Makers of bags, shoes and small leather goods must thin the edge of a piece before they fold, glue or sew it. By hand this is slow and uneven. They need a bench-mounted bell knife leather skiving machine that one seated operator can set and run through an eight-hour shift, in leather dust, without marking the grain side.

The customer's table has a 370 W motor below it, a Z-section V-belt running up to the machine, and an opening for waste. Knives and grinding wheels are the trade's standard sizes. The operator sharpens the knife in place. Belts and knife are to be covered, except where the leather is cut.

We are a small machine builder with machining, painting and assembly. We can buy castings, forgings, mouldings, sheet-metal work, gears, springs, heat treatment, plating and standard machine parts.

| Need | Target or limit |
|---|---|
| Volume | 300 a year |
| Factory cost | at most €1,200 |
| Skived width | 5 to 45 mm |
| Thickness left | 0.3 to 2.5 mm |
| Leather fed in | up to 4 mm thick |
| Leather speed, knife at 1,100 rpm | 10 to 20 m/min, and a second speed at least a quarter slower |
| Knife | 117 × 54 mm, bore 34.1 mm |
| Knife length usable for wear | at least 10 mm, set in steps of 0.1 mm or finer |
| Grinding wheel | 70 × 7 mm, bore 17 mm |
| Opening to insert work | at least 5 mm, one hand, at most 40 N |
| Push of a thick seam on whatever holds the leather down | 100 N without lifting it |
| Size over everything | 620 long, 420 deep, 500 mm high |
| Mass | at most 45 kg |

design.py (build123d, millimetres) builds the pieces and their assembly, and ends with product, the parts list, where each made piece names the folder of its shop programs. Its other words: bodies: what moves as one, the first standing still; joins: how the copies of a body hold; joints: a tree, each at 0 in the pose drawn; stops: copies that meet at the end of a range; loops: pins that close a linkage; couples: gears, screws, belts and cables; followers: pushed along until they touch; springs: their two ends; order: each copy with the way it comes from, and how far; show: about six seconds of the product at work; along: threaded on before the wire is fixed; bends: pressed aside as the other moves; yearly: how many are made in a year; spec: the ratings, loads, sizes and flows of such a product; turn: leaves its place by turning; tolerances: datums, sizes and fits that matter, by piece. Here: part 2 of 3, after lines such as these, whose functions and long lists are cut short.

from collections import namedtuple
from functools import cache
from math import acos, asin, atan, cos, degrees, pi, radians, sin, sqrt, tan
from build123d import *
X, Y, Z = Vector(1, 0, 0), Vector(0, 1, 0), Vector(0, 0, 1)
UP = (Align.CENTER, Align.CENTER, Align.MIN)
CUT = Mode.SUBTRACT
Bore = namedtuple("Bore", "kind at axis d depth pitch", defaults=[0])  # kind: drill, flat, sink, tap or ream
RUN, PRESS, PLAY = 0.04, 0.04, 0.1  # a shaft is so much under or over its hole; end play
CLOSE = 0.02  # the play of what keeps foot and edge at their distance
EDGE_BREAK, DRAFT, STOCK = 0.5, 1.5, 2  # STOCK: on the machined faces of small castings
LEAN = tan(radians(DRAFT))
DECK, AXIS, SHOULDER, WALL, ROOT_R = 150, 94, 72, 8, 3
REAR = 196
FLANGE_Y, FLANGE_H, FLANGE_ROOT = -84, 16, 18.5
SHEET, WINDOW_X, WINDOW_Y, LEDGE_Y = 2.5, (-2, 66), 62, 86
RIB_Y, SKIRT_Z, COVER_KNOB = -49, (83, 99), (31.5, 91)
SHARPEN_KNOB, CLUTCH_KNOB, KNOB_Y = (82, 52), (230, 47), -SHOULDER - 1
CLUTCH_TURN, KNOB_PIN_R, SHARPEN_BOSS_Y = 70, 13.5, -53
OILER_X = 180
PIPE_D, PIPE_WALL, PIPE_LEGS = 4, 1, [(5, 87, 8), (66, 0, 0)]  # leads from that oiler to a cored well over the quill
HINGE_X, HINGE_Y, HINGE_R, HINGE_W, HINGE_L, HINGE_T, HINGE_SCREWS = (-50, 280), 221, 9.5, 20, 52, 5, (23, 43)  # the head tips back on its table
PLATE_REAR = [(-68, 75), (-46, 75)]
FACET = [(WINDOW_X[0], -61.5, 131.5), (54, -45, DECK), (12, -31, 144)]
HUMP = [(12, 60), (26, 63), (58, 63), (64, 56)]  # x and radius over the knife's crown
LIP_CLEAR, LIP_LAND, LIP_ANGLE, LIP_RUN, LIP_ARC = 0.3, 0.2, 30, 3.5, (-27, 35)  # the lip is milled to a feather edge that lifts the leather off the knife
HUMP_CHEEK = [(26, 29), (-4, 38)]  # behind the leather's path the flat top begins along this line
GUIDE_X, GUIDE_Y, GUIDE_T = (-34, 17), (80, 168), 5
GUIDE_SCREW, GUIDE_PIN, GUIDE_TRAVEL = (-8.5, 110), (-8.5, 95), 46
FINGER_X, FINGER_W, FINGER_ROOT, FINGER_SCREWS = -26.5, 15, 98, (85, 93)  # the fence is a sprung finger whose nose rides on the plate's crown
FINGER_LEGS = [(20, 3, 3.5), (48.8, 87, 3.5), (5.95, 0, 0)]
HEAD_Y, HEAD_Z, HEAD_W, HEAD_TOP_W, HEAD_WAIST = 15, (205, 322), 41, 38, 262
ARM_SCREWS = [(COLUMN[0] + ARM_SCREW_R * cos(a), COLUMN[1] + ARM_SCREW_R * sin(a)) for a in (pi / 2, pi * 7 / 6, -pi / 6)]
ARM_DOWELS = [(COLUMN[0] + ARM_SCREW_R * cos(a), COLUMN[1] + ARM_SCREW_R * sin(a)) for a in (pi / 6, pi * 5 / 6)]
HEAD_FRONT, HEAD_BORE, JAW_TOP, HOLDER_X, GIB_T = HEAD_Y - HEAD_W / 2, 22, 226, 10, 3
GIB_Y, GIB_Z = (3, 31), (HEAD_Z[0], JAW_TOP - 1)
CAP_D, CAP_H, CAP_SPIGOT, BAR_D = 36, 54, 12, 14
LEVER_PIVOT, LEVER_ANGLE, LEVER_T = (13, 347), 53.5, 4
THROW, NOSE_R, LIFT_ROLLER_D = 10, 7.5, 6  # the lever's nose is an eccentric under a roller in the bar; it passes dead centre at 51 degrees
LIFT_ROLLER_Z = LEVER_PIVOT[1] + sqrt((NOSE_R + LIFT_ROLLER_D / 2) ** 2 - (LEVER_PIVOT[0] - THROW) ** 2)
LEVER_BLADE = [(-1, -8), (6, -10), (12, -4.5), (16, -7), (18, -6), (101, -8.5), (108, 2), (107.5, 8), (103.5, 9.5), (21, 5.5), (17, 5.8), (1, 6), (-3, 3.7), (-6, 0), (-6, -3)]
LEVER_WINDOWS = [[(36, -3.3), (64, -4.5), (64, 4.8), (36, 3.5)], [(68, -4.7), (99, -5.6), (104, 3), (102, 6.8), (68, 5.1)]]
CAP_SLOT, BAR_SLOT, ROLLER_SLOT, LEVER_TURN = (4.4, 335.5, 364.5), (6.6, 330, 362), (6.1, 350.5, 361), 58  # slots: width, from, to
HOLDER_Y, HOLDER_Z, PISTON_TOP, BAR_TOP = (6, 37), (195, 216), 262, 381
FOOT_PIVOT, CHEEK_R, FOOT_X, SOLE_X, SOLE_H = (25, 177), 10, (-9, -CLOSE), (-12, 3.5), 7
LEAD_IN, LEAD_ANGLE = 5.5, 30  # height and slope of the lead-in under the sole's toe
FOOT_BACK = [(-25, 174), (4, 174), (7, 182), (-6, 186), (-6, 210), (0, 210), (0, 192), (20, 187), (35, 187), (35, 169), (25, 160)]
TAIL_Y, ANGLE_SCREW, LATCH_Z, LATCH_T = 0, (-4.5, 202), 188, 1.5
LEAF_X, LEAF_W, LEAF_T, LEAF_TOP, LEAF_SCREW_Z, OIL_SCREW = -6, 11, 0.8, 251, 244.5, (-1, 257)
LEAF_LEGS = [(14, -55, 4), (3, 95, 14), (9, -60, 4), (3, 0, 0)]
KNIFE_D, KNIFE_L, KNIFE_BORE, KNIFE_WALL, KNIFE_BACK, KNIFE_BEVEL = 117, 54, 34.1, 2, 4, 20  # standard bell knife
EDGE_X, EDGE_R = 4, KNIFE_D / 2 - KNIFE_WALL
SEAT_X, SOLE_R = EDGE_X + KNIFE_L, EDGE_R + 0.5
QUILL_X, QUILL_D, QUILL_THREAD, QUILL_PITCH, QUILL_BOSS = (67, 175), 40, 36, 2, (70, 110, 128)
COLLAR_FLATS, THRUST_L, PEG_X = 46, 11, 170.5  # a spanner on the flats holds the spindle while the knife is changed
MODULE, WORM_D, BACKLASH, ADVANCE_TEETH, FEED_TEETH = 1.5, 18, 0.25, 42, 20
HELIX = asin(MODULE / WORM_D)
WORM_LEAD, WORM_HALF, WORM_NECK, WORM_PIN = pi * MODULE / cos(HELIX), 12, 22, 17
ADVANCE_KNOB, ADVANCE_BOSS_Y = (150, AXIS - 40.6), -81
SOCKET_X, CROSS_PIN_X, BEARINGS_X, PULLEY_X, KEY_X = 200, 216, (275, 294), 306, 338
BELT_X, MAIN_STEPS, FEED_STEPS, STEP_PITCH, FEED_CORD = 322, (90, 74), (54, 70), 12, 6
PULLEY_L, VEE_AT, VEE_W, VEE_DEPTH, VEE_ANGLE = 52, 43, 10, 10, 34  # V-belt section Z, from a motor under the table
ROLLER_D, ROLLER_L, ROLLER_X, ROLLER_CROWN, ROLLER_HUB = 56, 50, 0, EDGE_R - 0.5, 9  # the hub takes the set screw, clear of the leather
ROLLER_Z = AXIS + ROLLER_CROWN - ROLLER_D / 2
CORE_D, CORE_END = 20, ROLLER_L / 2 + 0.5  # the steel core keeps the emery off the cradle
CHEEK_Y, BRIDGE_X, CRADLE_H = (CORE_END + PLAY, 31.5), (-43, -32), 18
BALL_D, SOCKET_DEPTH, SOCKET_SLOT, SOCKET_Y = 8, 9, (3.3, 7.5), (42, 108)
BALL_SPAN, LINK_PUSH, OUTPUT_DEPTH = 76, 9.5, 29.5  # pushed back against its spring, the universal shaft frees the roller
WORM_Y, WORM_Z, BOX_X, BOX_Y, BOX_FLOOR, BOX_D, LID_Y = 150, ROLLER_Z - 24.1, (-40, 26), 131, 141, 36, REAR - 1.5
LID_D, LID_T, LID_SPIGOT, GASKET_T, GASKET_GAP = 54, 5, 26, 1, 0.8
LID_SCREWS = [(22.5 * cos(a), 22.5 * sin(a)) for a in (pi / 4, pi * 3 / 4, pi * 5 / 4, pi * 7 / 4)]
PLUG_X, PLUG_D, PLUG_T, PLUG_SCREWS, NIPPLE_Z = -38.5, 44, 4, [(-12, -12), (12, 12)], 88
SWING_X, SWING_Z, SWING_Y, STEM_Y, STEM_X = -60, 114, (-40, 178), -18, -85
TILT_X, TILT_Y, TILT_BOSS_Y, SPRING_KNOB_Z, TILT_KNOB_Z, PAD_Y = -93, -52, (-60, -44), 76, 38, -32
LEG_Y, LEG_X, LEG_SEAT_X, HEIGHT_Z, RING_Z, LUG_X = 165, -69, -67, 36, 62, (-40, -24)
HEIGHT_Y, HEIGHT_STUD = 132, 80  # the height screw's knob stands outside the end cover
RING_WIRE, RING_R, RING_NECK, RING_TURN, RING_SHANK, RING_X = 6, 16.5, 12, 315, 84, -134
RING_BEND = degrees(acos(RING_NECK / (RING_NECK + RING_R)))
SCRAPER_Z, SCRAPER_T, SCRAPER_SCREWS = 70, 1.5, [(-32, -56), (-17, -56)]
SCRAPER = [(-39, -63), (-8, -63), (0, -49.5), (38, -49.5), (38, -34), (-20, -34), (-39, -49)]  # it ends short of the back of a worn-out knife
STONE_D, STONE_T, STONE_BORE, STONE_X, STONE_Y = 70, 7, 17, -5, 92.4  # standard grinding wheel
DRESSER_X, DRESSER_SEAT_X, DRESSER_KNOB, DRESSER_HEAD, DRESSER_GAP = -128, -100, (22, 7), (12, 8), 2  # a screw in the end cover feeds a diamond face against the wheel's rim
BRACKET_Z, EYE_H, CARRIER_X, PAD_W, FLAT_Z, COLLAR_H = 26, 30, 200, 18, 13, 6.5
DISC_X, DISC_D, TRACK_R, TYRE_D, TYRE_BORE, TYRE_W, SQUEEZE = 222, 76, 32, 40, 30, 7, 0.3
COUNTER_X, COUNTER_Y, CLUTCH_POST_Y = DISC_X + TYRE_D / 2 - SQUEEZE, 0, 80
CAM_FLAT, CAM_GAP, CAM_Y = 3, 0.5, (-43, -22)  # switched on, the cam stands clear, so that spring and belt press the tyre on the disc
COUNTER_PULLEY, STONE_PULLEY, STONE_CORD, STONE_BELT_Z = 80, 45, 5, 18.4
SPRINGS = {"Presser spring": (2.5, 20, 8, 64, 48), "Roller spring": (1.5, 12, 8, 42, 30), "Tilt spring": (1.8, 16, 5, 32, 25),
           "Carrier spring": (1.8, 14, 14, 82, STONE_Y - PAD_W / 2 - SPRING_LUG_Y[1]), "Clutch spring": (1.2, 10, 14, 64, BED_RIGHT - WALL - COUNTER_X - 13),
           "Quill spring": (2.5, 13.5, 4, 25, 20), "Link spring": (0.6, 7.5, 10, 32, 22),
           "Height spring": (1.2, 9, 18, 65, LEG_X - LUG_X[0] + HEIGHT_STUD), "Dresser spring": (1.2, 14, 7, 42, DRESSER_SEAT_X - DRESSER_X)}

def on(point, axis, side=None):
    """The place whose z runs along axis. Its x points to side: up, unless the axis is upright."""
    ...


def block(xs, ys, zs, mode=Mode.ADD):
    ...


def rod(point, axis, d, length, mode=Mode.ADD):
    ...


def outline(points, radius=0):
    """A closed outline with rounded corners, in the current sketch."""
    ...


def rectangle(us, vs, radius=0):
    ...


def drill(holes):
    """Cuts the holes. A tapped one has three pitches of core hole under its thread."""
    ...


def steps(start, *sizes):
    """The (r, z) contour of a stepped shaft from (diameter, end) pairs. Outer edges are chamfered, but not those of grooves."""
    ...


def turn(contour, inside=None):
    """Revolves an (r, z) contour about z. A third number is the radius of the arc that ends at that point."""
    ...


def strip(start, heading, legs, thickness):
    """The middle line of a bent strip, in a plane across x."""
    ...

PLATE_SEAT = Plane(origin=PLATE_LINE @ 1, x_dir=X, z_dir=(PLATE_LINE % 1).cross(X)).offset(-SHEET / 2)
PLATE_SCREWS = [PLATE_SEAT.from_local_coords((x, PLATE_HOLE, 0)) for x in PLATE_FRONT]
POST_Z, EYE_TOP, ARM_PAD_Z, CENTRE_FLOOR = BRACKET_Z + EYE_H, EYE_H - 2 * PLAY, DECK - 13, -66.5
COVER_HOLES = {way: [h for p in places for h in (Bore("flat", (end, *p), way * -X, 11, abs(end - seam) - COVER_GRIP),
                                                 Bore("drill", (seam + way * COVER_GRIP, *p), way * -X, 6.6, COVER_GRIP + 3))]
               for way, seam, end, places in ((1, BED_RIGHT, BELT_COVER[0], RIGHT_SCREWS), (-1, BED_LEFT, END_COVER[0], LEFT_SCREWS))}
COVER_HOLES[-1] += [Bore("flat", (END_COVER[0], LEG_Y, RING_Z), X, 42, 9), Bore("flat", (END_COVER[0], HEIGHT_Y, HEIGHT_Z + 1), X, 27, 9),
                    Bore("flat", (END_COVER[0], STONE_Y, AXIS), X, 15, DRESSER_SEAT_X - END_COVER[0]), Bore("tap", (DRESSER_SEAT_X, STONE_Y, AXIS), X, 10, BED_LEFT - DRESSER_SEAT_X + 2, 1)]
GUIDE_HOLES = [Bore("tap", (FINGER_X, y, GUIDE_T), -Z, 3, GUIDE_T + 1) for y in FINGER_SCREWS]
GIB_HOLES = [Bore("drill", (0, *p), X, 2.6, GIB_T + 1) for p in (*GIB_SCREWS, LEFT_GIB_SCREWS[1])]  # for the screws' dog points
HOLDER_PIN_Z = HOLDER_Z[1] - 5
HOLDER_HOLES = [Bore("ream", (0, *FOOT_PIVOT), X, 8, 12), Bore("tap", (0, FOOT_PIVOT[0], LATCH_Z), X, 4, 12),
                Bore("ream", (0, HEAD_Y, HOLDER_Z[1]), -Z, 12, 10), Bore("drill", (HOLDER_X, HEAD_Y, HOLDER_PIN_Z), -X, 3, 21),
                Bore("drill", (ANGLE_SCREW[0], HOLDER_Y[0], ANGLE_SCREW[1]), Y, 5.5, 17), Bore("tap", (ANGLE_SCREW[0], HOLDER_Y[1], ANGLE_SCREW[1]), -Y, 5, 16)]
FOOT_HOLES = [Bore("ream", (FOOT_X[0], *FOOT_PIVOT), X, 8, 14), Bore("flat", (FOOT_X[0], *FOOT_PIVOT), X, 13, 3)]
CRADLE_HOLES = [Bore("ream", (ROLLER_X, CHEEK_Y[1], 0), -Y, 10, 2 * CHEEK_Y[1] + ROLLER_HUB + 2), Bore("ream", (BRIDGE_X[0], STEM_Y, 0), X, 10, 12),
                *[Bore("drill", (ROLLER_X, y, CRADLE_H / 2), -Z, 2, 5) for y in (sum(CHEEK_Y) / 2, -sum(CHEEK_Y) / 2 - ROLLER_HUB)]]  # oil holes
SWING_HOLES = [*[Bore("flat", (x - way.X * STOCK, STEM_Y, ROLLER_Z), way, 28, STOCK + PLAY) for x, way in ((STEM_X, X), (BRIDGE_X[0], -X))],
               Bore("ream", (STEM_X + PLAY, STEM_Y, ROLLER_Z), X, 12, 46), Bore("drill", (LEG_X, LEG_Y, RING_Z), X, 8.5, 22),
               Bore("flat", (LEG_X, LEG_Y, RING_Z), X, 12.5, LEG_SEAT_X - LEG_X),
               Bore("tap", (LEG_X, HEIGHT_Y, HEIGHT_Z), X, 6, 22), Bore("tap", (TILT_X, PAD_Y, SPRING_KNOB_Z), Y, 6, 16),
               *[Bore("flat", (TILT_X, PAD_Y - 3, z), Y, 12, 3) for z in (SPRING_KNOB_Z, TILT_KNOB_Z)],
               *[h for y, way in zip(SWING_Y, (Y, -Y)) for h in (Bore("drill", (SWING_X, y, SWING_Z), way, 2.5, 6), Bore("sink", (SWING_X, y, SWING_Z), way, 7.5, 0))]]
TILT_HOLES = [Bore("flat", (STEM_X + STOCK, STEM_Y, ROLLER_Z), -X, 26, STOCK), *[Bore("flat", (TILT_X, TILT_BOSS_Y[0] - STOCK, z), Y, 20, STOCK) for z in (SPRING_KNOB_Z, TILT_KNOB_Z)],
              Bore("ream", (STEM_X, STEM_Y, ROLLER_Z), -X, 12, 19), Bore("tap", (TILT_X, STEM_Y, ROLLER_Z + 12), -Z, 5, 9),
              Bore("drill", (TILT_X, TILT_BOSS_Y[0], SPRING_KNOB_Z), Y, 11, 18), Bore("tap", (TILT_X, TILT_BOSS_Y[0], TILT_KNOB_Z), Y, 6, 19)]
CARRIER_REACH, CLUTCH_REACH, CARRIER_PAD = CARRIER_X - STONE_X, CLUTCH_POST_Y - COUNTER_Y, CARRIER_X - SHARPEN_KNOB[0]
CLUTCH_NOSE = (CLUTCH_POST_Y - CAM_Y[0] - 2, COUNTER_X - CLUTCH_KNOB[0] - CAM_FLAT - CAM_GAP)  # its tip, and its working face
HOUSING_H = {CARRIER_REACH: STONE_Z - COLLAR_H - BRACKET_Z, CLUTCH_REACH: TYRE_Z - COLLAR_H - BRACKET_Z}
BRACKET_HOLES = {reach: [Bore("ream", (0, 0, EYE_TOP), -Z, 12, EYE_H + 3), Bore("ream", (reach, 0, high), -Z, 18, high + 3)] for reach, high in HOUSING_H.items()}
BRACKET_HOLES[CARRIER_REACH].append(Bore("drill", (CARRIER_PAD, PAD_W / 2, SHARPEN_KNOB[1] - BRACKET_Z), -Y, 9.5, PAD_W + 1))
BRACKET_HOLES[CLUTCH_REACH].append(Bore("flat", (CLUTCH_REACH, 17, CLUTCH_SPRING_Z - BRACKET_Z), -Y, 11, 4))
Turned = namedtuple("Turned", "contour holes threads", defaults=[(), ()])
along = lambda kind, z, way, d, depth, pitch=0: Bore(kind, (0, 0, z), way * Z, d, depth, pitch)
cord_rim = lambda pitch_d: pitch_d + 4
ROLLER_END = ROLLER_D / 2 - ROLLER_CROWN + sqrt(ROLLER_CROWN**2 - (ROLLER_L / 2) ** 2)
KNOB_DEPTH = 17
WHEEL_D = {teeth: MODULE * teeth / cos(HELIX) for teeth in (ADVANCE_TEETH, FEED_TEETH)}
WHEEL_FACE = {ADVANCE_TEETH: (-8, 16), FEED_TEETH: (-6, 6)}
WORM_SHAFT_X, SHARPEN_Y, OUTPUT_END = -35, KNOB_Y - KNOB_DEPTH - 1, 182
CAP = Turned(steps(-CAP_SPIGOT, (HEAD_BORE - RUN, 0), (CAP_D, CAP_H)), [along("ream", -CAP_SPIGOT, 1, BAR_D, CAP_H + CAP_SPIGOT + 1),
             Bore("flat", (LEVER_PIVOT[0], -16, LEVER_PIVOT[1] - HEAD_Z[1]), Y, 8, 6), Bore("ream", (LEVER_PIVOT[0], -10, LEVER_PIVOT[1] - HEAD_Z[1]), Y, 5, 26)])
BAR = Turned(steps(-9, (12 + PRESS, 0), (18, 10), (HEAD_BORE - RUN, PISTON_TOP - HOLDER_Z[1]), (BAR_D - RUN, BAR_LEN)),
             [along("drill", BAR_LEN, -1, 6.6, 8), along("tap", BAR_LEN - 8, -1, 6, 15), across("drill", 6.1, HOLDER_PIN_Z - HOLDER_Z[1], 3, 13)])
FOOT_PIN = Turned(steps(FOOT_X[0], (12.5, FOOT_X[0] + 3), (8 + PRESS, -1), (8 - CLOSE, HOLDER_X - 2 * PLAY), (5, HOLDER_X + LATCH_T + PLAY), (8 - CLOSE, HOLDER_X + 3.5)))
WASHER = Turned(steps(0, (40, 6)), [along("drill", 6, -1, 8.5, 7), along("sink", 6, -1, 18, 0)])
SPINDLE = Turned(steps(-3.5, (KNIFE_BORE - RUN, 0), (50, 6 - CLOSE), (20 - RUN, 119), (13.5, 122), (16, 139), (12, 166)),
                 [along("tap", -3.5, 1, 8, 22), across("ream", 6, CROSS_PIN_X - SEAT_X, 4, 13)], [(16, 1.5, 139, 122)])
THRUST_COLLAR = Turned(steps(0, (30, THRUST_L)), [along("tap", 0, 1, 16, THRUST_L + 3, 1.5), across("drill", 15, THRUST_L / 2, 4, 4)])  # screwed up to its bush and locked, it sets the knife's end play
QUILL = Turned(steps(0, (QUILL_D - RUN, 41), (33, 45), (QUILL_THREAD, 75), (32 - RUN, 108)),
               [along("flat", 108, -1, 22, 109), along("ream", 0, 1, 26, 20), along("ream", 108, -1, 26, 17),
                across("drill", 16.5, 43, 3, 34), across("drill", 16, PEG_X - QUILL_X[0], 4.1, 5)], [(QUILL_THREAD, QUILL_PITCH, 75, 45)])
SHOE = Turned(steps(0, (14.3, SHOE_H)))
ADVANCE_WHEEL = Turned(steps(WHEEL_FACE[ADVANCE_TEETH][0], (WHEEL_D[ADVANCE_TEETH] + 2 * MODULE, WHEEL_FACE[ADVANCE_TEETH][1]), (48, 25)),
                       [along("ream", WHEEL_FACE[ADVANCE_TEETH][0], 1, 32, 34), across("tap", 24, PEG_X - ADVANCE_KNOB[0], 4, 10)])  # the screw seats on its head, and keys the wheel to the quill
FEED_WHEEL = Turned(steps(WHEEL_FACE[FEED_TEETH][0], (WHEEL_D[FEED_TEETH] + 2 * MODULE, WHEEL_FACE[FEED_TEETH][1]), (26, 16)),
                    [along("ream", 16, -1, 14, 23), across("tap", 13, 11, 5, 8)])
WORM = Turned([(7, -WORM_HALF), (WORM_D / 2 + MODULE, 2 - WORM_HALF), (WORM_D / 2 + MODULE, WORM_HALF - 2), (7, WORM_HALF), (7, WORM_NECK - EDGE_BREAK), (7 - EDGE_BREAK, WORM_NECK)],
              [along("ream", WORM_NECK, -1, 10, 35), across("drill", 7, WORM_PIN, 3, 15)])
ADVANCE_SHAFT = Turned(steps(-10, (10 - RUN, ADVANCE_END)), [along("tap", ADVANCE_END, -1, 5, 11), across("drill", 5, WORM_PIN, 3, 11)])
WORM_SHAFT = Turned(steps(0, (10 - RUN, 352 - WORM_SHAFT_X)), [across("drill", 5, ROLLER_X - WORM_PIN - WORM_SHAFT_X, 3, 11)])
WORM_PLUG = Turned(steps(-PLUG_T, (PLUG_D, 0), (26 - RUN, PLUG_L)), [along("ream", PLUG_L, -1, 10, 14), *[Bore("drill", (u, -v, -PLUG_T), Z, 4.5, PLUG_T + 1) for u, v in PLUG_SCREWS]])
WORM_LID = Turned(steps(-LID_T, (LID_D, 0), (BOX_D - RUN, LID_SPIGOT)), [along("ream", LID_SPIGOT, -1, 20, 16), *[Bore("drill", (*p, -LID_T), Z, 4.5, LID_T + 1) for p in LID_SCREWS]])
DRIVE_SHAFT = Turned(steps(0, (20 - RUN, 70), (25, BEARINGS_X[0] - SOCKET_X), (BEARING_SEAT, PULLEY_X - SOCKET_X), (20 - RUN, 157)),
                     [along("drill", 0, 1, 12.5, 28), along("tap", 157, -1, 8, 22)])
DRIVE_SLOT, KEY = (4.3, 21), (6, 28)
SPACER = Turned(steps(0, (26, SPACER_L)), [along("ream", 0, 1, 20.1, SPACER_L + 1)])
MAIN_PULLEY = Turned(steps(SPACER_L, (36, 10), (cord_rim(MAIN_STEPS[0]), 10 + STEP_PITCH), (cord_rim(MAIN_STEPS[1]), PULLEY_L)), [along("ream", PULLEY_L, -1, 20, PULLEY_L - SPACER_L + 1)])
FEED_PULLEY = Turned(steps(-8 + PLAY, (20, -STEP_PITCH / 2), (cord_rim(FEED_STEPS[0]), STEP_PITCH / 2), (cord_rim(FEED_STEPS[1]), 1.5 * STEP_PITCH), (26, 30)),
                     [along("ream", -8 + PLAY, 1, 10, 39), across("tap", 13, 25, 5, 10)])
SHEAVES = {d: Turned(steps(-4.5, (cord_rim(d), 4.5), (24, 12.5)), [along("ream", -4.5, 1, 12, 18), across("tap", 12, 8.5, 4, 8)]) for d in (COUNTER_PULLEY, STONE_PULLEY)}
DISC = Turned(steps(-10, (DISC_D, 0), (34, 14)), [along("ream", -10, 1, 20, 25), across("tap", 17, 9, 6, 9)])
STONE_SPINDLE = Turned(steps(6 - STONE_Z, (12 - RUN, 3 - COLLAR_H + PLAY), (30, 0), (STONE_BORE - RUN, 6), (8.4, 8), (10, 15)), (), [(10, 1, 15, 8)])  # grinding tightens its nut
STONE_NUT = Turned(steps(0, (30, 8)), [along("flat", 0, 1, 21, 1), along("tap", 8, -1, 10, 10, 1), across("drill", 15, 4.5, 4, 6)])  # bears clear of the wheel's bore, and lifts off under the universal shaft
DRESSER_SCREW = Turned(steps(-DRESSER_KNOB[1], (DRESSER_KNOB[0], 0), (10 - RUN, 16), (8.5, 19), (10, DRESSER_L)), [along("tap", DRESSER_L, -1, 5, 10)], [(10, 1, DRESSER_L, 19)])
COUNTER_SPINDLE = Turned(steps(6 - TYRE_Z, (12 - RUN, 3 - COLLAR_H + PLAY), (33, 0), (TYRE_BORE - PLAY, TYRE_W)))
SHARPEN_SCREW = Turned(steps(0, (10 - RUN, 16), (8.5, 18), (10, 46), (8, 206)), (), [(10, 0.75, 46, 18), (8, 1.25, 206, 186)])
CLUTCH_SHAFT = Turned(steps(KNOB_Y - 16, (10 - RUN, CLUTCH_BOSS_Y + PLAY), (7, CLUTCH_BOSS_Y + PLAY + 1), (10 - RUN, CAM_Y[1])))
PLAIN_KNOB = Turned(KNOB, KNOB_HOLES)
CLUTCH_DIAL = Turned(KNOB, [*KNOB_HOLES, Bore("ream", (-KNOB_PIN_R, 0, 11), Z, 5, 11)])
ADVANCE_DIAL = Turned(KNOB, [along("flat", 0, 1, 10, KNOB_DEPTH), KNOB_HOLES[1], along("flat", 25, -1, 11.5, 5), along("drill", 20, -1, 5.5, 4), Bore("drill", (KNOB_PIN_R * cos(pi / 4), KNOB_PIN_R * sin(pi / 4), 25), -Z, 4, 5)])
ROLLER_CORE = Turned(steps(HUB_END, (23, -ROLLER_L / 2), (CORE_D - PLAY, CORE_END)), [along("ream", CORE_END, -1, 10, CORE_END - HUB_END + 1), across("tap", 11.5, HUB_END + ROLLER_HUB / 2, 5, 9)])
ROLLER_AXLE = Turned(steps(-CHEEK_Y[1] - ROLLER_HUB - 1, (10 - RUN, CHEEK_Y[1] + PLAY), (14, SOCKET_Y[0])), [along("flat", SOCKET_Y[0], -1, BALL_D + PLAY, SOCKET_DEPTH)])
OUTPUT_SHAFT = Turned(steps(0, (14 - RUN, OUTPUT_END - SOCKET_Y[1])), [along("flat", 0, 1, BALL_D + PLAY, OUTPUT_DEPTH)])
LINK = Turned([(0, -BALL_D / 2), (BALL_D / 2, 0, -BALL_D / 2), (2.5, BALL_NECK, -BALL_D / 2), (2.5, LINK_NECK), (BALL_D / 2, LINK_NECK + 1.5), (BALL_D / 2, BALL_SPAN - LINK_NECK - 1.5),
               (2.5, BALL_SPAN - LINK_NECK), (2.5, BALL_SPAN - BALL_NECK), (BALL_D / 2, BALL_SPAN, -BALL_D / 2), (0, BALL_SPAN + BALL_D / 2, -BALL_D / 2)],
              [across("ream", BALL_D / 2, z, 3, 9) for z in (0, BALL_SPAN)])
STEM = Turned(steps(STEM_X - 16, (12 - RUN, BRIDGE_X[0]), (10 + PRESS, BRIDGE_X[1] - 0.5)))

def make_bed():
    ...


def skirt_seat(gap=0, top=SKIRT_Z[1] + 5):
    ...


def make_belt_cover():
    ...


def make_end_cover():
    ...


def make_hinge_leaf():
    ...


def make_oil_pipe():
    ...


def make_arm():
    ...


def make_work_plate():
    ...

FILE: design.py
@cache
def knife_cover_solid(wall=0):
    """The outside of the knife cover, or all that lies under it."""
    r, top = SHOULDER - wall, DECK - wall
    crease, knee = (-sqrt(r**2 - (top - AXIS) ** 2), top), (-r, SKIRT_Z[1] if wall else AXIS)
    a, b, c = (Vector(p) for p in FACET)
    with BuildPart() as solid:
        with BuildSketch(Plane.YZ.offset(-40)):
            with BuildLine():
                Polyline(knee, (-r, 50), (130, 50), (130, top), crease)
                RadiusArc(crease, knee, -r)
            make_face()
        extrude(amount=150, dir=X)
        split(bisect_by=Plane(a, z_dir=(b - a).cross(c - a)).offset(-wall), keep=Keep.BOTTOM)
        cheek = [(x + wall, y + wall) for x, y in HUMP_CHEEK]
        extrude(Pos(0, 0, DECK - 14) * outline([(cheek[0][0], 0), *cheek, (cheek[1][0], 0)]), 20, dir=Z, mode=CUT)
        with BuildPart() as hump:
            crown = [(max(r - wall, KNIFE_D / 2 - 0.2), x) for x, r in HUMP[:-1]]
            turn([(crown[0][0], HUMP[0][0] - 4 * wall), *crown, (HUMP[-1][1] - wall, HUMP[-1][0])])
        add(on((0, 0, AXIS), X) * hump.part & Pos(0, 0, DECK + 20) * Box(300, 300, 70))
    return solid.part


def knife_cover_casting():  # cast with its hump and its bevelled corner, not formed from sheet
    gap, (x, z) = 0.3, COVER_KNOB
    with BuildPart() as cover:
        add(knife_cover_solid())
        add(knife_cover_solid(SHEET), mode=CUT)
        with BuildSketch() as plan:
            left, right, rear = WINDOW_X[0] + gap, WINDOW_X[1] - gap, LEDGE_Y - 0.5
            Polygon((left, FLANGE_Y), (right, FLANGE_Y), (right, rear), (left, rear), (left, 45), (HUMP[0][0], 37), (HUMP[0][0], -37), (left, -48), align=None)
            fillet(plan.vertices().sort_by_distance((right, rear))[0], 9)
        extrude(amount=2 * DECK, mode=Mode.INTERSECT)
        extrude(skirt_seat(gap, 2 * DECK), REAR, both=True, mode=Mode.INTERSECT)
        with BuildSketch(Plane.XZ.offset(60)):
            SlotCenterPoint((x, z - 9), (x, z), 6.6)
        extrude(amount=20, mode=CUT)
    return cover.part


LIP_R = KNIFE_D / 2 + LIP_CLEAR
LIP_TOP = (HUMP[0][0] + LIP_RUN, LIP_R + LIP_LAND + LIP_RUN * tan(radians(LIP_ANGLE)))  # x and radius where the bevel runs out


def make_knife_cover():
    (x, r), (first, last), run = LIP_TOP, LIP_ARC, LIP_RUN + 1
    half, at = run * tan(radians(LIP_ANGLE)), lambda angle: Pos(0, 0, AXIS) * Rot(angle, 0, 0)
    with BuildPart() as cover:
        add(knife_cover_casting())
        rod((0, 0, AXIS), X, 2 * LIP_R, HUMP[1][0], CUT)
        revolve(at(first) * (Plane.XZ * outline([(x, r), (x - run, r + half), (x - run, r - half)])), Axis((0, 0, AXIS), X), last - first, mode=CUT)
        for angle in LIP_ARC:
            with Locations(at(angle) * on((x - run, 0, r), X)):
                Cone(half + CLOSE, CLOSE, run, align=UP, mode=CUT)
    return cover.part


def guide_flat():
    (left, right), (front, rear) = GUIDE_X, GUIDE_Y
    x, y = WINDOW_X[0] - 0.5, LEDGE_Y + GUIDE_TRAVEL  # at no setting does it lie over the knife cover
    with BuildSketch() as flat:
        add(outline([(left, front), (x, front), (x, y), (right, y), (right, rear), (left, rear)], 2.5))
        with Locations((GUIDE_PIN[0], (GUIDE_PIN[1] + GUIDE_SCREW[1] + GUIDE_TRAVEL) / 2)):
            SlotCenterToCenter(GUIDE_SCREW[1] + GUIDE_TRAVEL - GUIDE_PIN[1], 5.3, rotation=90, mode=CUT)
    return flat.sketch


def lever_flat():
    nose = Vector(-THROW, 0).rotate(Axis.Z, -LEVER_ANGLE)
    with BuildSketch() as flat:
        add(outline(LEVER_BLADE, 1))
        SlotCenterPoint(nose / 2, nose, 2 * NOSE_R)
        for window in LEVER_WINDOWS:
            add(outline(window, 2.8), mode=CUT)
    return flat.sketch


def latch_flat():
    drop = FOOT_PIVOT[1] - LATCH_Z
    with BuildSketch() as flat:
        add(outline([(-6, 6), (-6, drop - 6), (7, drop - 6), (7, 6)], 3))
        Circle(2.15, mode=CUT)
        with BuildLine(mode=Mode.PRIVATE) as swing:
            CenterArc((0, 0), -drop, -90, -50)
        SlotArc(swing.wire(), 5.4, mode=CUT)
    return flat.sketch


def gasket_flat():
    with BuildSketch() as flat:
        Circle(LID_D / 2)
        Circle(BOX_D / 2 + PLAY, mode=CUT)
        with Locations(*LID_SCREWS):
            Circle(2.25, mode=CUT)
    return flat.sketch


def scraper_flat():
    with BuildSketch() as flat:
        add(outline(SCRAPER, 2))
        with Locations(*SCRAPER_SCREWS):
            Circle(3.3, mode=CUT)
    return flat.sketch


def gib_flat():
    return rectangle(GIB_Y, GIB_Z, 1)


def flat_piece(flat, thickness, holes=()):
    with BuildPart() as piece:
        extrude(flat, thickness)
        drill(holes)
    return piece.part


LEVER_HOLES = [Bore("ream", (0, 0, LEVER_T), -Z, 5.1, LEVER_T + 1)]
def make_guide(): return flat_piece(guide_flat(), GUIDE_T, GUIDE_HOLES)
def make_lift_lever(): return flat_piece(lever_flat(), LEVER_T, LEVER_HOLES)

def make_latch(): return flat_piece(latch_flat(), LATCH_T)
def make_gasket(): return flat_piece(gasket_flat(), GASKET_T)
def make_scraper(): return flat_piece(scraper_flat(), SCRAPER_T)
def make_gib(): return flat_piece(Plane.YZ * gib_flat(), GIB_T, GIB_HOLES)

def make_leaf_spring():
    line = strip((HEAD_FRONT - LEAF_T / 2, LEAF_TOP), (0, -1), LEAF_LEGS, LEAF_T)
    with BuildPart() as leaf:
        with BuildSketch(Plane(line @ 0)):
            Rectangle(LEAF_W, LEAF_T)
        sweep(path=line)
        rod((0, HEAD_FRONT + 1, LEAF_SCREW_Z), -Y, 5.3, 3, CUT)
    return leaf.part


def make_guide_finger():
    line = strip((FINGER_ROOT, LEAF_T / 2), (-1, 0), FINGER_LEGS, LEAF_T)
    with BuildPart() as finger:
        with BuildSketch(Plane(line @ 0, X, -Y)):
            Rectangle(FINGER_W, LEAF_T)
        sweep(path=line)
        drill([Bore("drill", (0, y, 0), Z, 3.4, 2) for y in FINGER_SCREWS])
    return finger.part


def holder_side(cheek):
    """The holder seen along x: its block, or the block with the cheek that carries the foot."""
    (front, rear), (low, top), (y, z) = HOLDER_Y, HOLDER_Z, FOOT_PIVOT
    with BuildSketch(Plane.YZ) as side:
        Polygon((front, low), (rear, low), (rear, top), (front, top), align=None)
        if cheek:
            rays = [Vector(end - y, low - z) for end in HOLDER_Y]
            touch = [Vector(y, z) + ray.normalized().rotate(Axis.Z, way * degrees(acos(CHEEK_R / ray.length))) * CHEEK_R for ray, way in zip(rays, (1, -1))]
            Polygon((front, low), *touch, (rear, low), align=None)
            with Locations((y, z)):
                Circle(CHEEK_R)
    return side.sketch


def make_holder():
    with BuildPart() as holder:
        extrude(holder_side(True), HOLDER_X - RUN, dir=X)
        extrude(holder_side(False), HOLDER_X - RUN, dir=-X)
        drill(HOLDER_HOLES)
    return holder.part


def foot_side(height=None):
    """The foot seen along x, or its sole up to a height."""
    half = ROLLER_L / 2
    with BuildSketch(Plane.YZ) as side:
        Polygon((-half, AXIS), *FOOT_BACK, (half, AXIS), align=None)
        for corner in side.vertices().filter_by_position(Axis.Y, DECK, 2 * DECK):
            radius = 8 if corner.X > half else 4.5 if corner.X > 3 or corner.Y == FOOT_BACK[6][1] else 2
            fillet(side.vertices().sort_by_distance(corner)[0], radius)
        with Locations((0, AXIS)):
            Circle(SOLE_R, mode=CUT)
            if height:
                Circle(SOLE_R + height, mode=Mode.INTERSECT)
    return side.sketch


def make_foot():
    with BuildPart() as foot:
        extrude(foot_side().moved(Pos(FOOT_X[0])), FOOT_X[1] - FOOT_X[0], dir=X)
        extrude(foot_side(SOLE_H).moved(Pos(SOLE_X[0])), SOLE_X[1] - SOLE_X[0], dir=X)
        with Locations(on((SOLE_X[0], 0, AXIS), X)):  # lead-in for the leather
            Cone(SOLE_R + LEAD_IN, SOLE_R - 1, (LEAD_IN + 1) / tan(radians(LEAD_ANGLE)), align=UP, mode=CUT)
        drill(FOOT_HOLES)
    return foot.part


def cradle_plan():
    (back, face), (inner, outer), tip = BRIDGE_X, CHEEK_Y, ROLLER_X + CRADLE_H / 2
    with BuildSketch() as plan:
        front, behind = -outer - ROLLER_HUB, -inner - ROLLER_HUB
        Polygon((back, front), (tip, front), (tip, behind), (face, behind), (face, inner), (tip, inner), (tip, outer), (back, outer), align=None)
        fillet(plan.vertices().filter_by_position(Axis.X, back, face), 4.5)
    return plan.sketch


def make_cradle():
    with BuildPart() as cradle:
        extrude(cradle_plan(), CRADLE_H / 2, both=True)
        drill(CRADLE_HOLES)
    return cradle.part


def drafted(flat, ahead, behind):
    """A boss or web that tapers both ways from the parting plane."""
    for amount in (ahead, -behind):
        extrude(flat, amount, taper=DRAFT)


def cast_rod(x, ys, z, d):
    """A rod along y whose ends have draft from the parting plane."""
    with BuildPart() as boss:
        rod((x, ys[0], z), Y, d, ys[1] - ys[0])
        extrude(Plane.YZ.offset(x) * rectangle(ys, (z - d, z + d)), d, both=True, taper=DRAFT, mode=Mode.INTERSECT)
    add(boss.part)


@cache
def swing_casting():
    parting = Plane.YZ.offset(SWING_X)
    with BuildPart() as arm:
        cast_rod(SWING_X, SWING_Y, SWING_Z, 22)
        with BuildSketch(parting, mode=Mode.PRIVATE) as boss:
            with Locations((STEM_Y, ROLLER_Z)):
                Circle(12.5)
        drafted(boss.sketch, BRIDGE_X[0] - SWING_X + STOCK, SWING_X - STEM_X + STOCK)
        web = lambda y, width, low, top: parting * rectangle((y, y + width), (low, top), 5)
        drafted(web(PAD_Y - 3, 16, TILT_KNOB_Z - 13, SWING_Z + 3), 6, 6)
        extrude(web(PAD_Y - 3, 16, TILT_KNOB_Z - 13, SPRING_KNOB_Z + 13), TILT_X - 11 - SWING_X, taper=DRAFT)
        toe, front, rear, low, high = HEIGHT_Y - 9, LEG_Y - 9, LEG_Y + 9, HEIGHT_Z - 9, HEIGHT_Z + 9
        drafted(parting * outline([(toe, low), (rear, low), (rear, SWING_Z + 3), (front, SWING_Z + 3), (front, high), (toe, high)], 5), 8, SWING_X - LEG_X)
    return arm.part


def make_swing_arm():
    with BuildPart() as arm:
        add(swing_casting())
        drill(SWING_HOLES)
    return arm.part


@cache
def tilt_casting():
    bend = STEM_Y - TILT_Y
    with BuildPart() as lever:
        path = strip((STEM_Y + 1, ROLLER_Z), (-1, 0), [(1, 90, bend), (ROLLER_Z - bend - TILT_KNOB_Z, 0, 0)], 0).moved(Pos(TILT_X))
        with BuildSketch(Plane(path @ 0, z_dir=-Y)):
            Circle(6.5)
        sweep(path=path)
        with BuildSketch(Plane.YZ.offset(TILT_X), mode=Mode.PRIVATE) as hub:
            with Locations((STEM_Y, ROLLER_Z)):
                Circle(12)
        drafted(hub.sketch, STEM_X - TILT_X + STOCK, STEM_X - TILT_X)
        for z in (SPRING_KNOB_Z, TILT_KNOB_Z):
            cast_rod(TILT_X, (TILT_BOSS_Y[0] - STOCK, TILT_BOSS_Y[1]), z, 17)
    return lever.part


def make_tilt_lever():
    with BuildPart() as lever:
        add(tilt_casting())
        drill(TILT_HOLES)
    return lever.part


@cache
def bracket_casting(reach, stock=0):
    """The sharpener's carrier or the clutch bracket: an eye and a spindle housing on one arm."""
    with BuildPart() as bracket:
        floor = Plane.XY.offset(-stock)
        for x, d, height in ((0, 28, EYE_TOP), (reach, 32, HOUSING_H[reach])):
            with BuildSketch(floor):
                with Locations((x, 0)):
                    Circle(d / 2 + stock * LEAN)
            extrude(amount=height + 2 * stock, taper=DRAFT)
        box = lambda xs, ys: floor * rectangle(xs, ys, 3)
        extrude(box((0, reach), (-7, 7)), 24 + stock, taper=DRAFT)
        if reach == CARRIER_REACH:
            extrude(box((CARRIER_PAD - 13, CARRIER_PAD + 13), (-PAD_W / 2 - 3, PAD_W / 2 + 3)), SHARPEN_KNOB[1] - BRACKET_Z + 10 + stock, taper=DRAFT)
        else:
            extrude(box((reach, CLUTCH_NOSE[0]), (-CLUTCH_NOSE[1] - 3, 6)), 25 + stock, taper=DRAFT)
            extrude(box((reach - 11, reach + 11), (0, 17)), 24 + stock, taper=DRAFT)
    return bracket.part


def bracket_flats(reach):
    """What is milled off for the sharpening screw's washer and spring, or for the clutch cam."""
    places = [(CARRIER_PAD, side * (PAD_W / 2 + 6)) for side in (-1, 1)] if reach == CARRIER_REACH else [(reach + 38, -CLUTCH_NOSE[1] - 6)]
    with BuildSketch(Plane.XY.offset(FLAT_Z)) as flats:
        with Locations(*places):
            RectangleRounded(40, 12, 4.5)
    return flats.sketch.faces()


def make_bracket(reach):
    with BuildPart() as bracket:
        add(bracket_casting(reach))
        for flat in bracket_flats(reach):
            extrude(flat, EYE_H, mode=CUT)
        drill(BRACKET_HOLES[reach])
    return bracket.part


def make_carrier(): return make_bracket(CARRIER_REACH)
def make_clutch_bracket(): return make_bracket(CLUTCH_REACH)


def turned(piece, grooves=(), slot=None):
    """A turned piece with its holes, its grooves for round belts (z, pitch diameter, cord) and a slot across one end (width, from, to)."""
    with BuildPart() as part:
        turn(piece.contour)
        for z, d, cord in grooves:
            with BuildSketch(Plane.XZ):
                with Locations(((d - cord) / 2 + 10, z)):
                    SlotOverall(20, 1.1 * cord)
            revolve(axis=Axis.Z, mode=CUT)
        if slot:
            block((-30, 30), (-slot[0] / 2, slot[0] / 2), slot[1:], CUT)
        drill(piece.holes)
    return part.part


MAIN_GROOVES = [(BELT_X - PULLEY_X + k * STEP_PITCH, d, FEED_CORD) for k, d in enumerate(MAIN_STEPS)]
FEED_GROOVES = [(k * STEP_PITCH, d, FEED_CORD) for k, d in enumerate(FEED_STEPS)]
def make_foot_pin(): return turned(FOOT_PIN)
def make_clamp_washer(): return turned(WASHER)
def make_thrust_collar(): return turned(THRUST_COLLAR)
def make_quill_shoe(): return turned(SHOE)
def make_dresser_screw(): return turned(DRESSER_SCREW)
def make_quill(): return turned(QUILL)
def make_advance_shaft(): return turned(ADVANCE_SHAFT)
def make_worm_shaft(): return turned(WORM_SHAFT)
def make_worm_plug(): return turned(WORM_PLUG)
def make_worm_lid(): return turned(WORM_LID)
def make_spacer(): return turned(SPACER)
def make_feed_pulley(): return turned(FEED_PULLEY, FEED_GROOVES)
def make_counter_pulley(): return turned(SHEAVES[COUNTER_PULLEY], [(0, COUNTER_PULLEY, STONE_CORD)])
def make_stone_pulley(): return turned(SHEAVES[STONE_PULLEY], [(0, STONE_PULLEY, STONE_CORD)])
def make_clutch_disc(): return turned(DISC)
def make_stone_spindle(): return turned(STONE_SPINDLE)
def make_counter_spindle(): return turned(COUNTER_SPINDLE)
def make_wheel_nut(): return turned(STONE_NUT)
def make_sharpening_screw(): return turned(SHARPEN_SCREW)
def make_sharpening_knob(): return turned(PLAIN_KNOB)
def make_clutch_knob(): return turned(CLUTCH_DIAL)
def make_advance_knob(): return turned(ADVANCE_DIAL)
def make_roller_core(): return turned(ROLLER_CORE)
def make_roller_axle(): return turned(ROLLER_AXLE, slot=(SOCKET_SLOT[0], SOCKET_Y[0] - SOCKET_SLOT[1], SOCKET_Y[0]))
def make_output_shaft(): return turned(OUTPUT_SHAFT, slot=(SOCKET_SLOT[0], 0, SOCKET_SLOT[1] + LINK_PUSH))
def make_universal_shaft(): return turned(LINK)
def make_cradle_stem(): return turned(STEM)


def lever_slot(slot, base):
    width, low, top = slot
    return Plane.YZ * rectangle((-width / 2, width / 2), (low - base, top - base), width / 2 - 0.1)


def make_cap():
    with BuildPart() as cap:
        add(turned(CAP))
        extrude(lever_slot(CAP_SLOT, HEAD_Z[1]), CAP_D, dir=X, mode=CUT)
    return cap.part


def make_presser_bar():
    with BuildPart() as bar:
        add(turned(BAR))
        extrude(lever_slot(BAR_SLOT, HOLDER_Z[1]), BAR_D, both=True, mode=CUT)
        extrude(Rot(0, 0, 90) * lever_slot(ROLLER_SLOT, HOLDER_Z[1]), BAR_D, both=True, mode=CUT)
    return bar.part

def make_knife_spindle():
    with BuildPart() as spindle:
        add(turned(SPINDLE))
        for side in (-1, 1):
            block((side * COLLAR_FLATS / 2, side * COLLAR_FLATS), (-15, 15), (0, 6), CUT)
    return spindle.part


def keyway():
    with BuildSketch(Plane.XZ.offset(-6.5)) as seat:
        with Locations((0, KEY_X - SOCKET_X)):
            SlotOverall(KEY[1], KEY[0], rotation=90)
    return seat.sketch


def make_drive_shaft():
    with BuildPart() as shaft:
        add(turned(DRIVE_SHAFT, slot=(DRIVE_SLOT[0], 0, DRIVE_SLOT[1])))
        extrude(keyway(), 5, dir=Y, mode=CUT)  # for a key DIN 6885
    return shaft.part

VEE_TOP = cord_rim(MAIN_STEPS[1]) / 2
VEE = [(VEE_TOP - depth, VEE_AT + side * (VEE_W / 2 - depth * tan(radians(VEE_ANGLE / 2)))) for side, depth in ((-1, -1), (-1, VEE_DEPTH), (1, VEE_DEPTH), (1, -1))]
HUB_KEYWAY = 12.8


def make_main_pulley():
    with BuildPart() as pulley:
        add(turned(MAIN_PULLEY, MAIN_GROOVES))
        revolve(Plane.XZ * outline(VEE), Axis.Z, mode=CUT)
        block((0, HUB_KEYWAY), (-KEY[0] / 2, KEY[0] / 2), (0, PULLEY_L), CUT)
    return pulley.part


def make_clutch_shaft():
    with BuildPart() as shaft:
        add(turned(CLUTCH_SHAFT))
        block((CAM_FLAT, 9), (-9, 9), CAM_Y, CUT)
    return shaft.part


@cache
def make_worm():
    """One start, left-handed; a groove lies on +x at z = 0."""
    width = lambda r: WORM_LEAD / 4 + (r - WORM_D / 2) * tan(radians(20))
    root, tip = WORM_D / 2 - 1.25 * MODULE, WORM_D / 2 + MODULE + 0.3
    groove = Plane.XZ * outline([(root, -width(root)), (tip, -width(tip)), (tip, width(tip)), (root, width(root))])
    one_turn = Solid.sweep(groove.face(), Wire([Edge.make_helix(WORM_LEAD, WORM_LEAD, WORM_D / 2, lefthand=True)]), is_frenet=True)
    with BuildPart() as worm:
        add(turned(WORM))
        for k in range(-3, 3):
            add(one_turn.moved(Pos(0, 0, k * WORM_LEAD)), mode=CUT)
    return worm.part


def worm_wheel(blank, teeth):
    """Involute teeth on a left-handed helix; a tooth lies on -x at z = 0."""
    # Hobbed straight across, without a throat; the bronze beds in on the hardened worm
    r, (start, end), angle = WHEEL_D[teeth] / 2, WHEEL_FACE[teeth], atan(tan(radians(20)) / cos(HELIX))
    involute = lambda a: tan(a) - a
    half = lambda at: pi / teeth / 2 + BACKLASH / r / 2 - involute(angle) + involute(acos(min(r * cos(angle) / at, 1)))
    flank = lambda side: [(at * cos(half(at)), side * at * sin(half(at))) for at in (r - 1.25 * MODULE, r - 0.5 * MODULE, r + 0.3 * MODULE, r + 1.3 * MODULE)]
    with BuildSketch() as gap:
        with BuildLine():
            a, b = Spline(*flank(1)), Spline(*flank(-1))
            Line(a @ 0, b @ 0)
            Line(a @ 1, b @ 1)
        make_face()
    twist = lambda z: -degrees(z * tan(HELIX) / r)
    cutter = Solid.extrude_linear_with_rotation(gap.face(), (0, 0, 0), (0, 0, end - start + 1), twist(end - start + 1))
    with BuildPart() as wheel:
        add(turned(blank))
        add([Pos(0, 0, start - 0.5) * Rot(0, 0, twist(start - 0.5) + (k + 0.5) * 360 / teeth) * cutter for k in range(teeth)], mode=CUT)
    return wheel.part


def make_advance_wheel(): return worm_wheel(ADVANCE_WHEEL, ADVANCE_TEETH)
def make_feed_wheel(): return worm_wheel(FEED_WHEEL, FEED_TEETH)


def make_ring_screw():
    with BuildPart() as screw:
        path = strip((0, 0), (0, 1), [(RING_SHANK, RING_BEND, RING_NECK), (0.01, -RING_TURN, RING_R)], 0)
        with BuildSketch():
            Circle(RING_WIRE / 2)
        sweep(path=path)
    return screw.part


@cache
def ring(bore, d, length):
    with BuildPart() as part:
        Cylinder(d / 2, length, align=UP)
        Hole(bore / 2)
    return part.part


def make_spring(name):
    wire, outer, _, _, fitted = SPRINGS[name]
    return ring(outer - 2 * wire, outer, fitted)


# Bought parts
@cache
def screw(head, d, length):
    """head: cap, button, sunk, slotted, set, point or dog. The shank points to -z."""
    key, r = {3: 2, 4: 2.5, 5: 3, 6: 4, 8: 5, 16: 8.8}[d] + (head == "cap") - (head in ("set", "point", "dog")) * 0.8, d / 2
    tip = {"point": [(0, -length), (r, r - length)], "dog": [(0.625 * r, -length), (0.625 * r, r - length), (r, r - length)]}.get(head, [(r - 0.5, -length), (r, 0.5 - length)])
    top = {"cap": [(r, 0), (0.75 * d + 0.5, 0), (0.75 * d + 0.5, 0.9 * d), (0.65 * d + 0.5, d)], "button": [(r, 0), (0.95 * d, 0), (0.95 * d, 0.08 * d), (0.4 * d, 0.55 * d, -d)],
           "sunk": [(r, -0.62 * d), (1.12 * d, 0)], "slotted": [(r, 0), (0.95 * d, 0), (0.95 * d, 0.3 * d), (0.65 * d, 0.6 * d, -0.3 * d)]}.get(head, [(r, 0)])
    with BuildPart() as part:
        turn(tip + top)
        with BuildSketch(Plane.XY.offset(top[-1][1])):
            Rectangle(2 * d, 0.24 * d, rotation=50) if head == "slotted" else RegularPolygon(key / 2, 6, major_radius=False)
        extrude(amount=-min(0.4 * d, 4), mode=CUT)
    return part.part


@cache
def nut(d, flats, height):
    with BuildPart() as part:
        with BuildSketch():
            RegularPolygon(flats / 2, 6, major_radius=False)
            Circle(d / 2, mode=CUT)
        extrude(amount=height)
    return part.part


@cache
def pin(d, length):
    return turned(Turned([(0.4 * d, 0), (d / 2, 0.1 * d), (d / 2, length - 0.1 * d), (0.4 * d, length)]))


@cache
def bush(bore, d, length, flange):
    """The flange, 3 thick, stands on z = 0."""
    return turned(Turned(steps(3 - length, (d, 0), (flange, 3)), [along("drill", 3, -1, bore, length)]))


@cache
def grip(d, height, neck, neck_h, ribs, flute, thread, length):
    """A fluted or knurled knob on a stud that points to -z; without a length it has a hole for its bush."""
    with BuildPart() as knob:
        turn(steps(0, (neck, neck_h), (d, height)))
        with Locations((0, 0, neck_h)), PolarLocations(d / 2 + 0.2 * flute, ribs):
            Cylinder(flute / 2, height, align=UP, mode=CUT)
        if length:
            turn([(thread / 2 - 0.6, -length), (thread / 2, 0.6 - length), (thread / 2, 0)])
        else:
            rod((0, 0, 0), Z, thread + 4, height, CUT)
    return knob.part


def belt(d1, d2, span, cord):
    slope = asin((d1 - d2) / 2 / span)
    a, b = (d1 / 2 * sin(slope), d1 / 2 * cos(slope)), (span + d2 / 2 * sin(slope), d2 / 2 * cos(slope))
    with BuildPart() as part:
        with BuildLine() as middle:
            Line(a, b)
            ThreePointArc(b, (span + d2 / 2, 0), (b[0], -b[1]))
            Line((b[0], -b[1]), (a[0], -a[1]))
            ThreePointArc((a[0], -a[1]), (-d1 / 2, 0), a)
        with BuildSketch(Plane(origin=a, z_dir=(cos(slope), -sin(slope), 0))):
            Circle(cord / 2)
        sweep(path=middle.wire())
    return part.part


def clip(bore, d, thickness, gap):
    with BuildPart() as part:
        add(ring(bore, d, thickness))
        block((0, d), (-gap / 2, gap / 2), (0, thickness), CUT)
    return part.part


def shoulder_screw(d, length, thread_l, head_d, head_h):
    with BuildPart() as part:
        turn(steps(-thread_l, (d - 2, -d / 4), (d - 4, 0), (d - RUN, length), (head_d, length + head_h)))
        with BuildSketch(Plane.XY.offset(length + head_h)):
            RegularPolygon(d / 4, 6, major_radius=False)
        extrude(amount=3 - head_h, mode=CUT)
    return part.part


def eye_bolt():
    with BuildPart() as part:
        rod((0, 0, 0), -Z, 8, 30)
        rod((-4.5, 0, 0), X, 18, 9)
        rod((-4.5, 0, 0), X, 8, 9, CUT)
    return part.part


def grease_nipple():
    with BuildPart() as part:
        turn([(2.4, -5.5), (3, -4.9), (3, 3), (2.45, 4.4), (2.45, 5.8), (3.25, 6.8), (3.25, 7.9), (1.6, 10.5)])
        add(nut(5, 7, 3))
        rod((0, 0, -5.5), Z, 2.5, 8.5, CUT)
    return part.part


def bell_knife():
    r, floor = KNIFE_D / 2, KNIFE_L - KNIFE_BACK
    with BuildPart() as knife:
        turn([(EDGE_R, 0), (r, KNIFE_WALL / tan(radians(KNIFE_BEVEL))), (r, KNIFE_L - 6), (r - 6, KNIFE_L, -6)],
             [(KNIFE_BORE / 2, KNIFE_L), (KNIFE_BORE / 2, floor), (EDGE_R - 4, floor), (EDGE_R, floor - 4, 4)])
    return knife.part


def emery_barrel():
    half = ROLLER_L / 2
    with BuildPart() as barrel:
        turn([(ROLLER_END, -half), (ROLLER_D / 2, 0, -ROLLER_CROWN), (ROLLER_END, half, -ROLLER_CROWN)], [(CORE_D / 2, half), (CORE_D / 2, -half)])
    return barrel.part


def set_screw(place, piece, shaft_d, length):
    """The set screw in a turned piece's cross hole, with its tip on the shaft."""
    h = next(h for h in piece.holes if h.kind == "tap" and h.axis == -X)
    return place * on((shaft_d / 2 + length, 0, h.at[2]), X) * screw("set", h.d, length)


def cross_pin(place, z, d, length):
    return place * on((-length / 2, 0, z), X) * pin(d, length)


FEED_SPAN, STONE_SPAN = Vector(0, WORM_Y, WORM_Z - AXIS), Vector(STONE_X - COUNTER_X, STONE_Y - COUNTER_Y, 0)
UPRIGHTS = [(STONE_X, STONE_Y), (COUNTER_X, COUNTER_Y)]
SPRING_KNOB_Y, MAIN_SPRING_X = TILT_BOSS_Y[0] - SPRINGS["Tilt spring"][4] + 3, LEG_SEAT_X - SPRINGS["Roller spring"][4]
RING_TIP = RING_X + RING_SHANK + (RING_NECK + RING_R) * sin(radians(RING_BEND))
SHOE_Z = AXIS + (QUILL_D - RUN) / 2
STOP_WAY = Vector(-sin(radians(CLUTCH_TURN / 2)), 0, cos(radians(CLUTCH_TURN / 2)))

if __name__ == "__main__":
    knife_axis = lambda x, way=X: on((x, 0, AXIS), way, -Z)
    worm_axis = lambda x, way=X: on((x, WORM_Y, WORM_Z), way)
    roller_axis = lambda y, way=Y: on((ROLLER_X, y, ROLLER_Z), way)
    front = lambda p, y, side=-Z: on((p[0], y, p[1]), -Y, side)
    advance_wheel, feed_wheel, disc, feed_pulley = knife_axis(ADVANCE_KNOB[0]), roller_axis(WORM_Y), knife_axis(DISC_X), worm_axis(BELT_X)
    worms = [front(ADVANCE_KNOB, 0, Z), worm_axis(ROLLER_X, -X)]
    knobs = [front(SHARPEN_KNOB, SHARPEN_Y + KNOB_DEPTH), front(ADVANCE_KNOB, ADVANCE_BOSS_Y - PLAY), front(CLUTCH_KNOB, KNOB_Y - PLAY, -STOP_WAY)]
    sheaves = [on((*p, STONE_BELT_Z), -Z) for p in UPRIGHTS]
    lid = roller_axis(LID_Y + GASKET_GAP, -Y)
    worm, washer, gib = make_worm(), make_clamp_washer(), make_gib()
    pivot_screw, spacer, leaf = shoulder_screw(12, EYE_H, 16, 18, 8), make_spacer(), make_hinge_leaf()
    dresser = on((DRESSER_X, STONE_Y, AXIS), X)
    assembly = Compound(children=[
        Pos() * make_bed(),  # Bed-1
        Pos() * make_arm(),  # Arm-1
        *[on((*p, ARM_PAD_Z), -Z) * screw("cap", 8, 25) for p in ARM_SCREWS],  # Arm screw
        *[Pos(*p, DECK - 12) * pin(6, 24) for p in ARM_DOWELS],  # Arm dowel
        Pos() * make_belt_cover(),  # Belt cover-1
        Pos() * make_end_cover(),  # End cover-1
        *[on(h.at, -h.axis) * screw("cap", 6, 40) for way in (1, -1) for h in COVER_HOLES[way] if h.kind == "drill"],  # Cover screw
        *[on((x, HINGE_Y, HINGE_R), Y, X) * eye_bolt() for x in HINGE_X],  # Hinge eye
        *[Pos(x + 5, HINGE_Y) * leaf for x in HINGE_X],  # Hinge leaf
        *[on((x + 5, HINGE_Y, HINGE_R), -X) * shoulder_screw(8, 10, 11, 13, 5.5) for x in HINGE_X],  # Hinge screw
        Pos(OILER_X, 0, DECK - 8) * turned(Turned(steps(0, (8, 8), (9, 8.6)), [along("drill", 8.6, -1, 3, 1), along("drill", 0, 1, PIPE_D + PLAY, 4)])),  # Oiler-1
        Pos(OILER_X, 0, DECK - 4) * Rot(0, 0, 90) * make_oil_pipe(),  # Oil pipe-1
        on((ROLLER_X, REAR, NIPPLE_Z), Y) * grease_nipple(),  # Grease nipple-1
        Pos() * make_work_plate(),  # Work plate-1
        *[on(p + PLATE_SEAT.z_dir * SHEET, PLATE_SEAT.z_dir) * screw("button", 4, 10) for p in PLATE_SCREWS],  # Plate screw
        *[Pos(*p, DECK) * screw("sunk", 3, 8) for p in PLATE_REAR],  # Rear plate screw
        Pos() * make_knife_cover(),  # Knife cover-1
        front(COVER_KNOB, -SHOULDER - 14) * screw("set", 6, 25),  # Cover stud-1
        front(COVER_KNOB, -SHOULDER) * grip(24, 14, 14, 6, 8, 5, 6, 0),  # Cover knob-1
        front(COVER_KNOB, -SHOULDER) * ring(6, 10, 14),  # Cover knob bush-1
        Pos(0, 0, DECK) * make_guide(),  # Guide-1
        Pos(FINGER_X, 0, DECK + GUIDE_T) * make_guide_finger(),  # Guide finger-1
        *[Pos(FINGER_X, y, DECK + GUIDE_T + LEAF_T) * screw("button", 3, 5) for y in FINGER_SCREWS],  # Finger screw
        Pos(*GUIDE_PIN, DECK - 7) * pin(5, 12),  # Guide pin-1
        Pos(*GUIDE_SCREW, DECK + GUIDE_T) * ring(5.3, 10, 1),  # Guide washer-1
        Pos(*GUIDE_SCREW, DECK + GUIDE_T + 1) * screw("button", 5, 12),  # Guide screw-1
        Pos(0, HEAD_Y, HEAD_Z[1]) * make_cap(),  # Cap-1
        on((0, HEAD_Y + (HEAD_BORE - RUN) / 2 + 8, HEAD_Z[1] - CAP_SPIGOT / 2), Y) * screw("set", 5, 8),  # Cap set screw-1
        Pos(LEVER_PIVOT[0], HEAD_Y + LEVER_T / 2, LEVER_PIVOT[1]) * Rot(90, 0, LEVER_ANGLE) * make_lift_lever(),  # Lift lever-1
        on((LEVER_PIVOT[0], HEAD_Y - 11, LEVER_PIVOT[1]), Y) * pin(5, 20),  # Lever pin-1
        Pos(0, HEAD_Y, HOLDER_Z[1]) * make_presser_bar(),  # Presser bar-1
        Pos(0, HEAD_Y, PISTON_TOP) * make_spring("Presser spring"),  # Presser spring-1
        on((0, HEAD_Y - 6, LIFT_ROLLER_Z), Y) * pin(LIFT_ROLLER_D, 12),  # Lift roller-1
        Pos(0, HEAD_Y, LIFT_ROLLER_Z + LIFT_ROLLER_D / 2 + 35) * grip(22, 13, 12, 5.5, 8, 4.5, 6, 35),  # Thickness screw-1
        Pos() * make_holder(),  # Holder-1
        cross_pin(Pos(0, HEAD_Y), HOLDER_PIN_Z, 3, 16),  # Holder pin-1
        *[Pos(x) * gib for x in (HOLDER_X, -HOLDER_X - GIB_T)],  # Gib
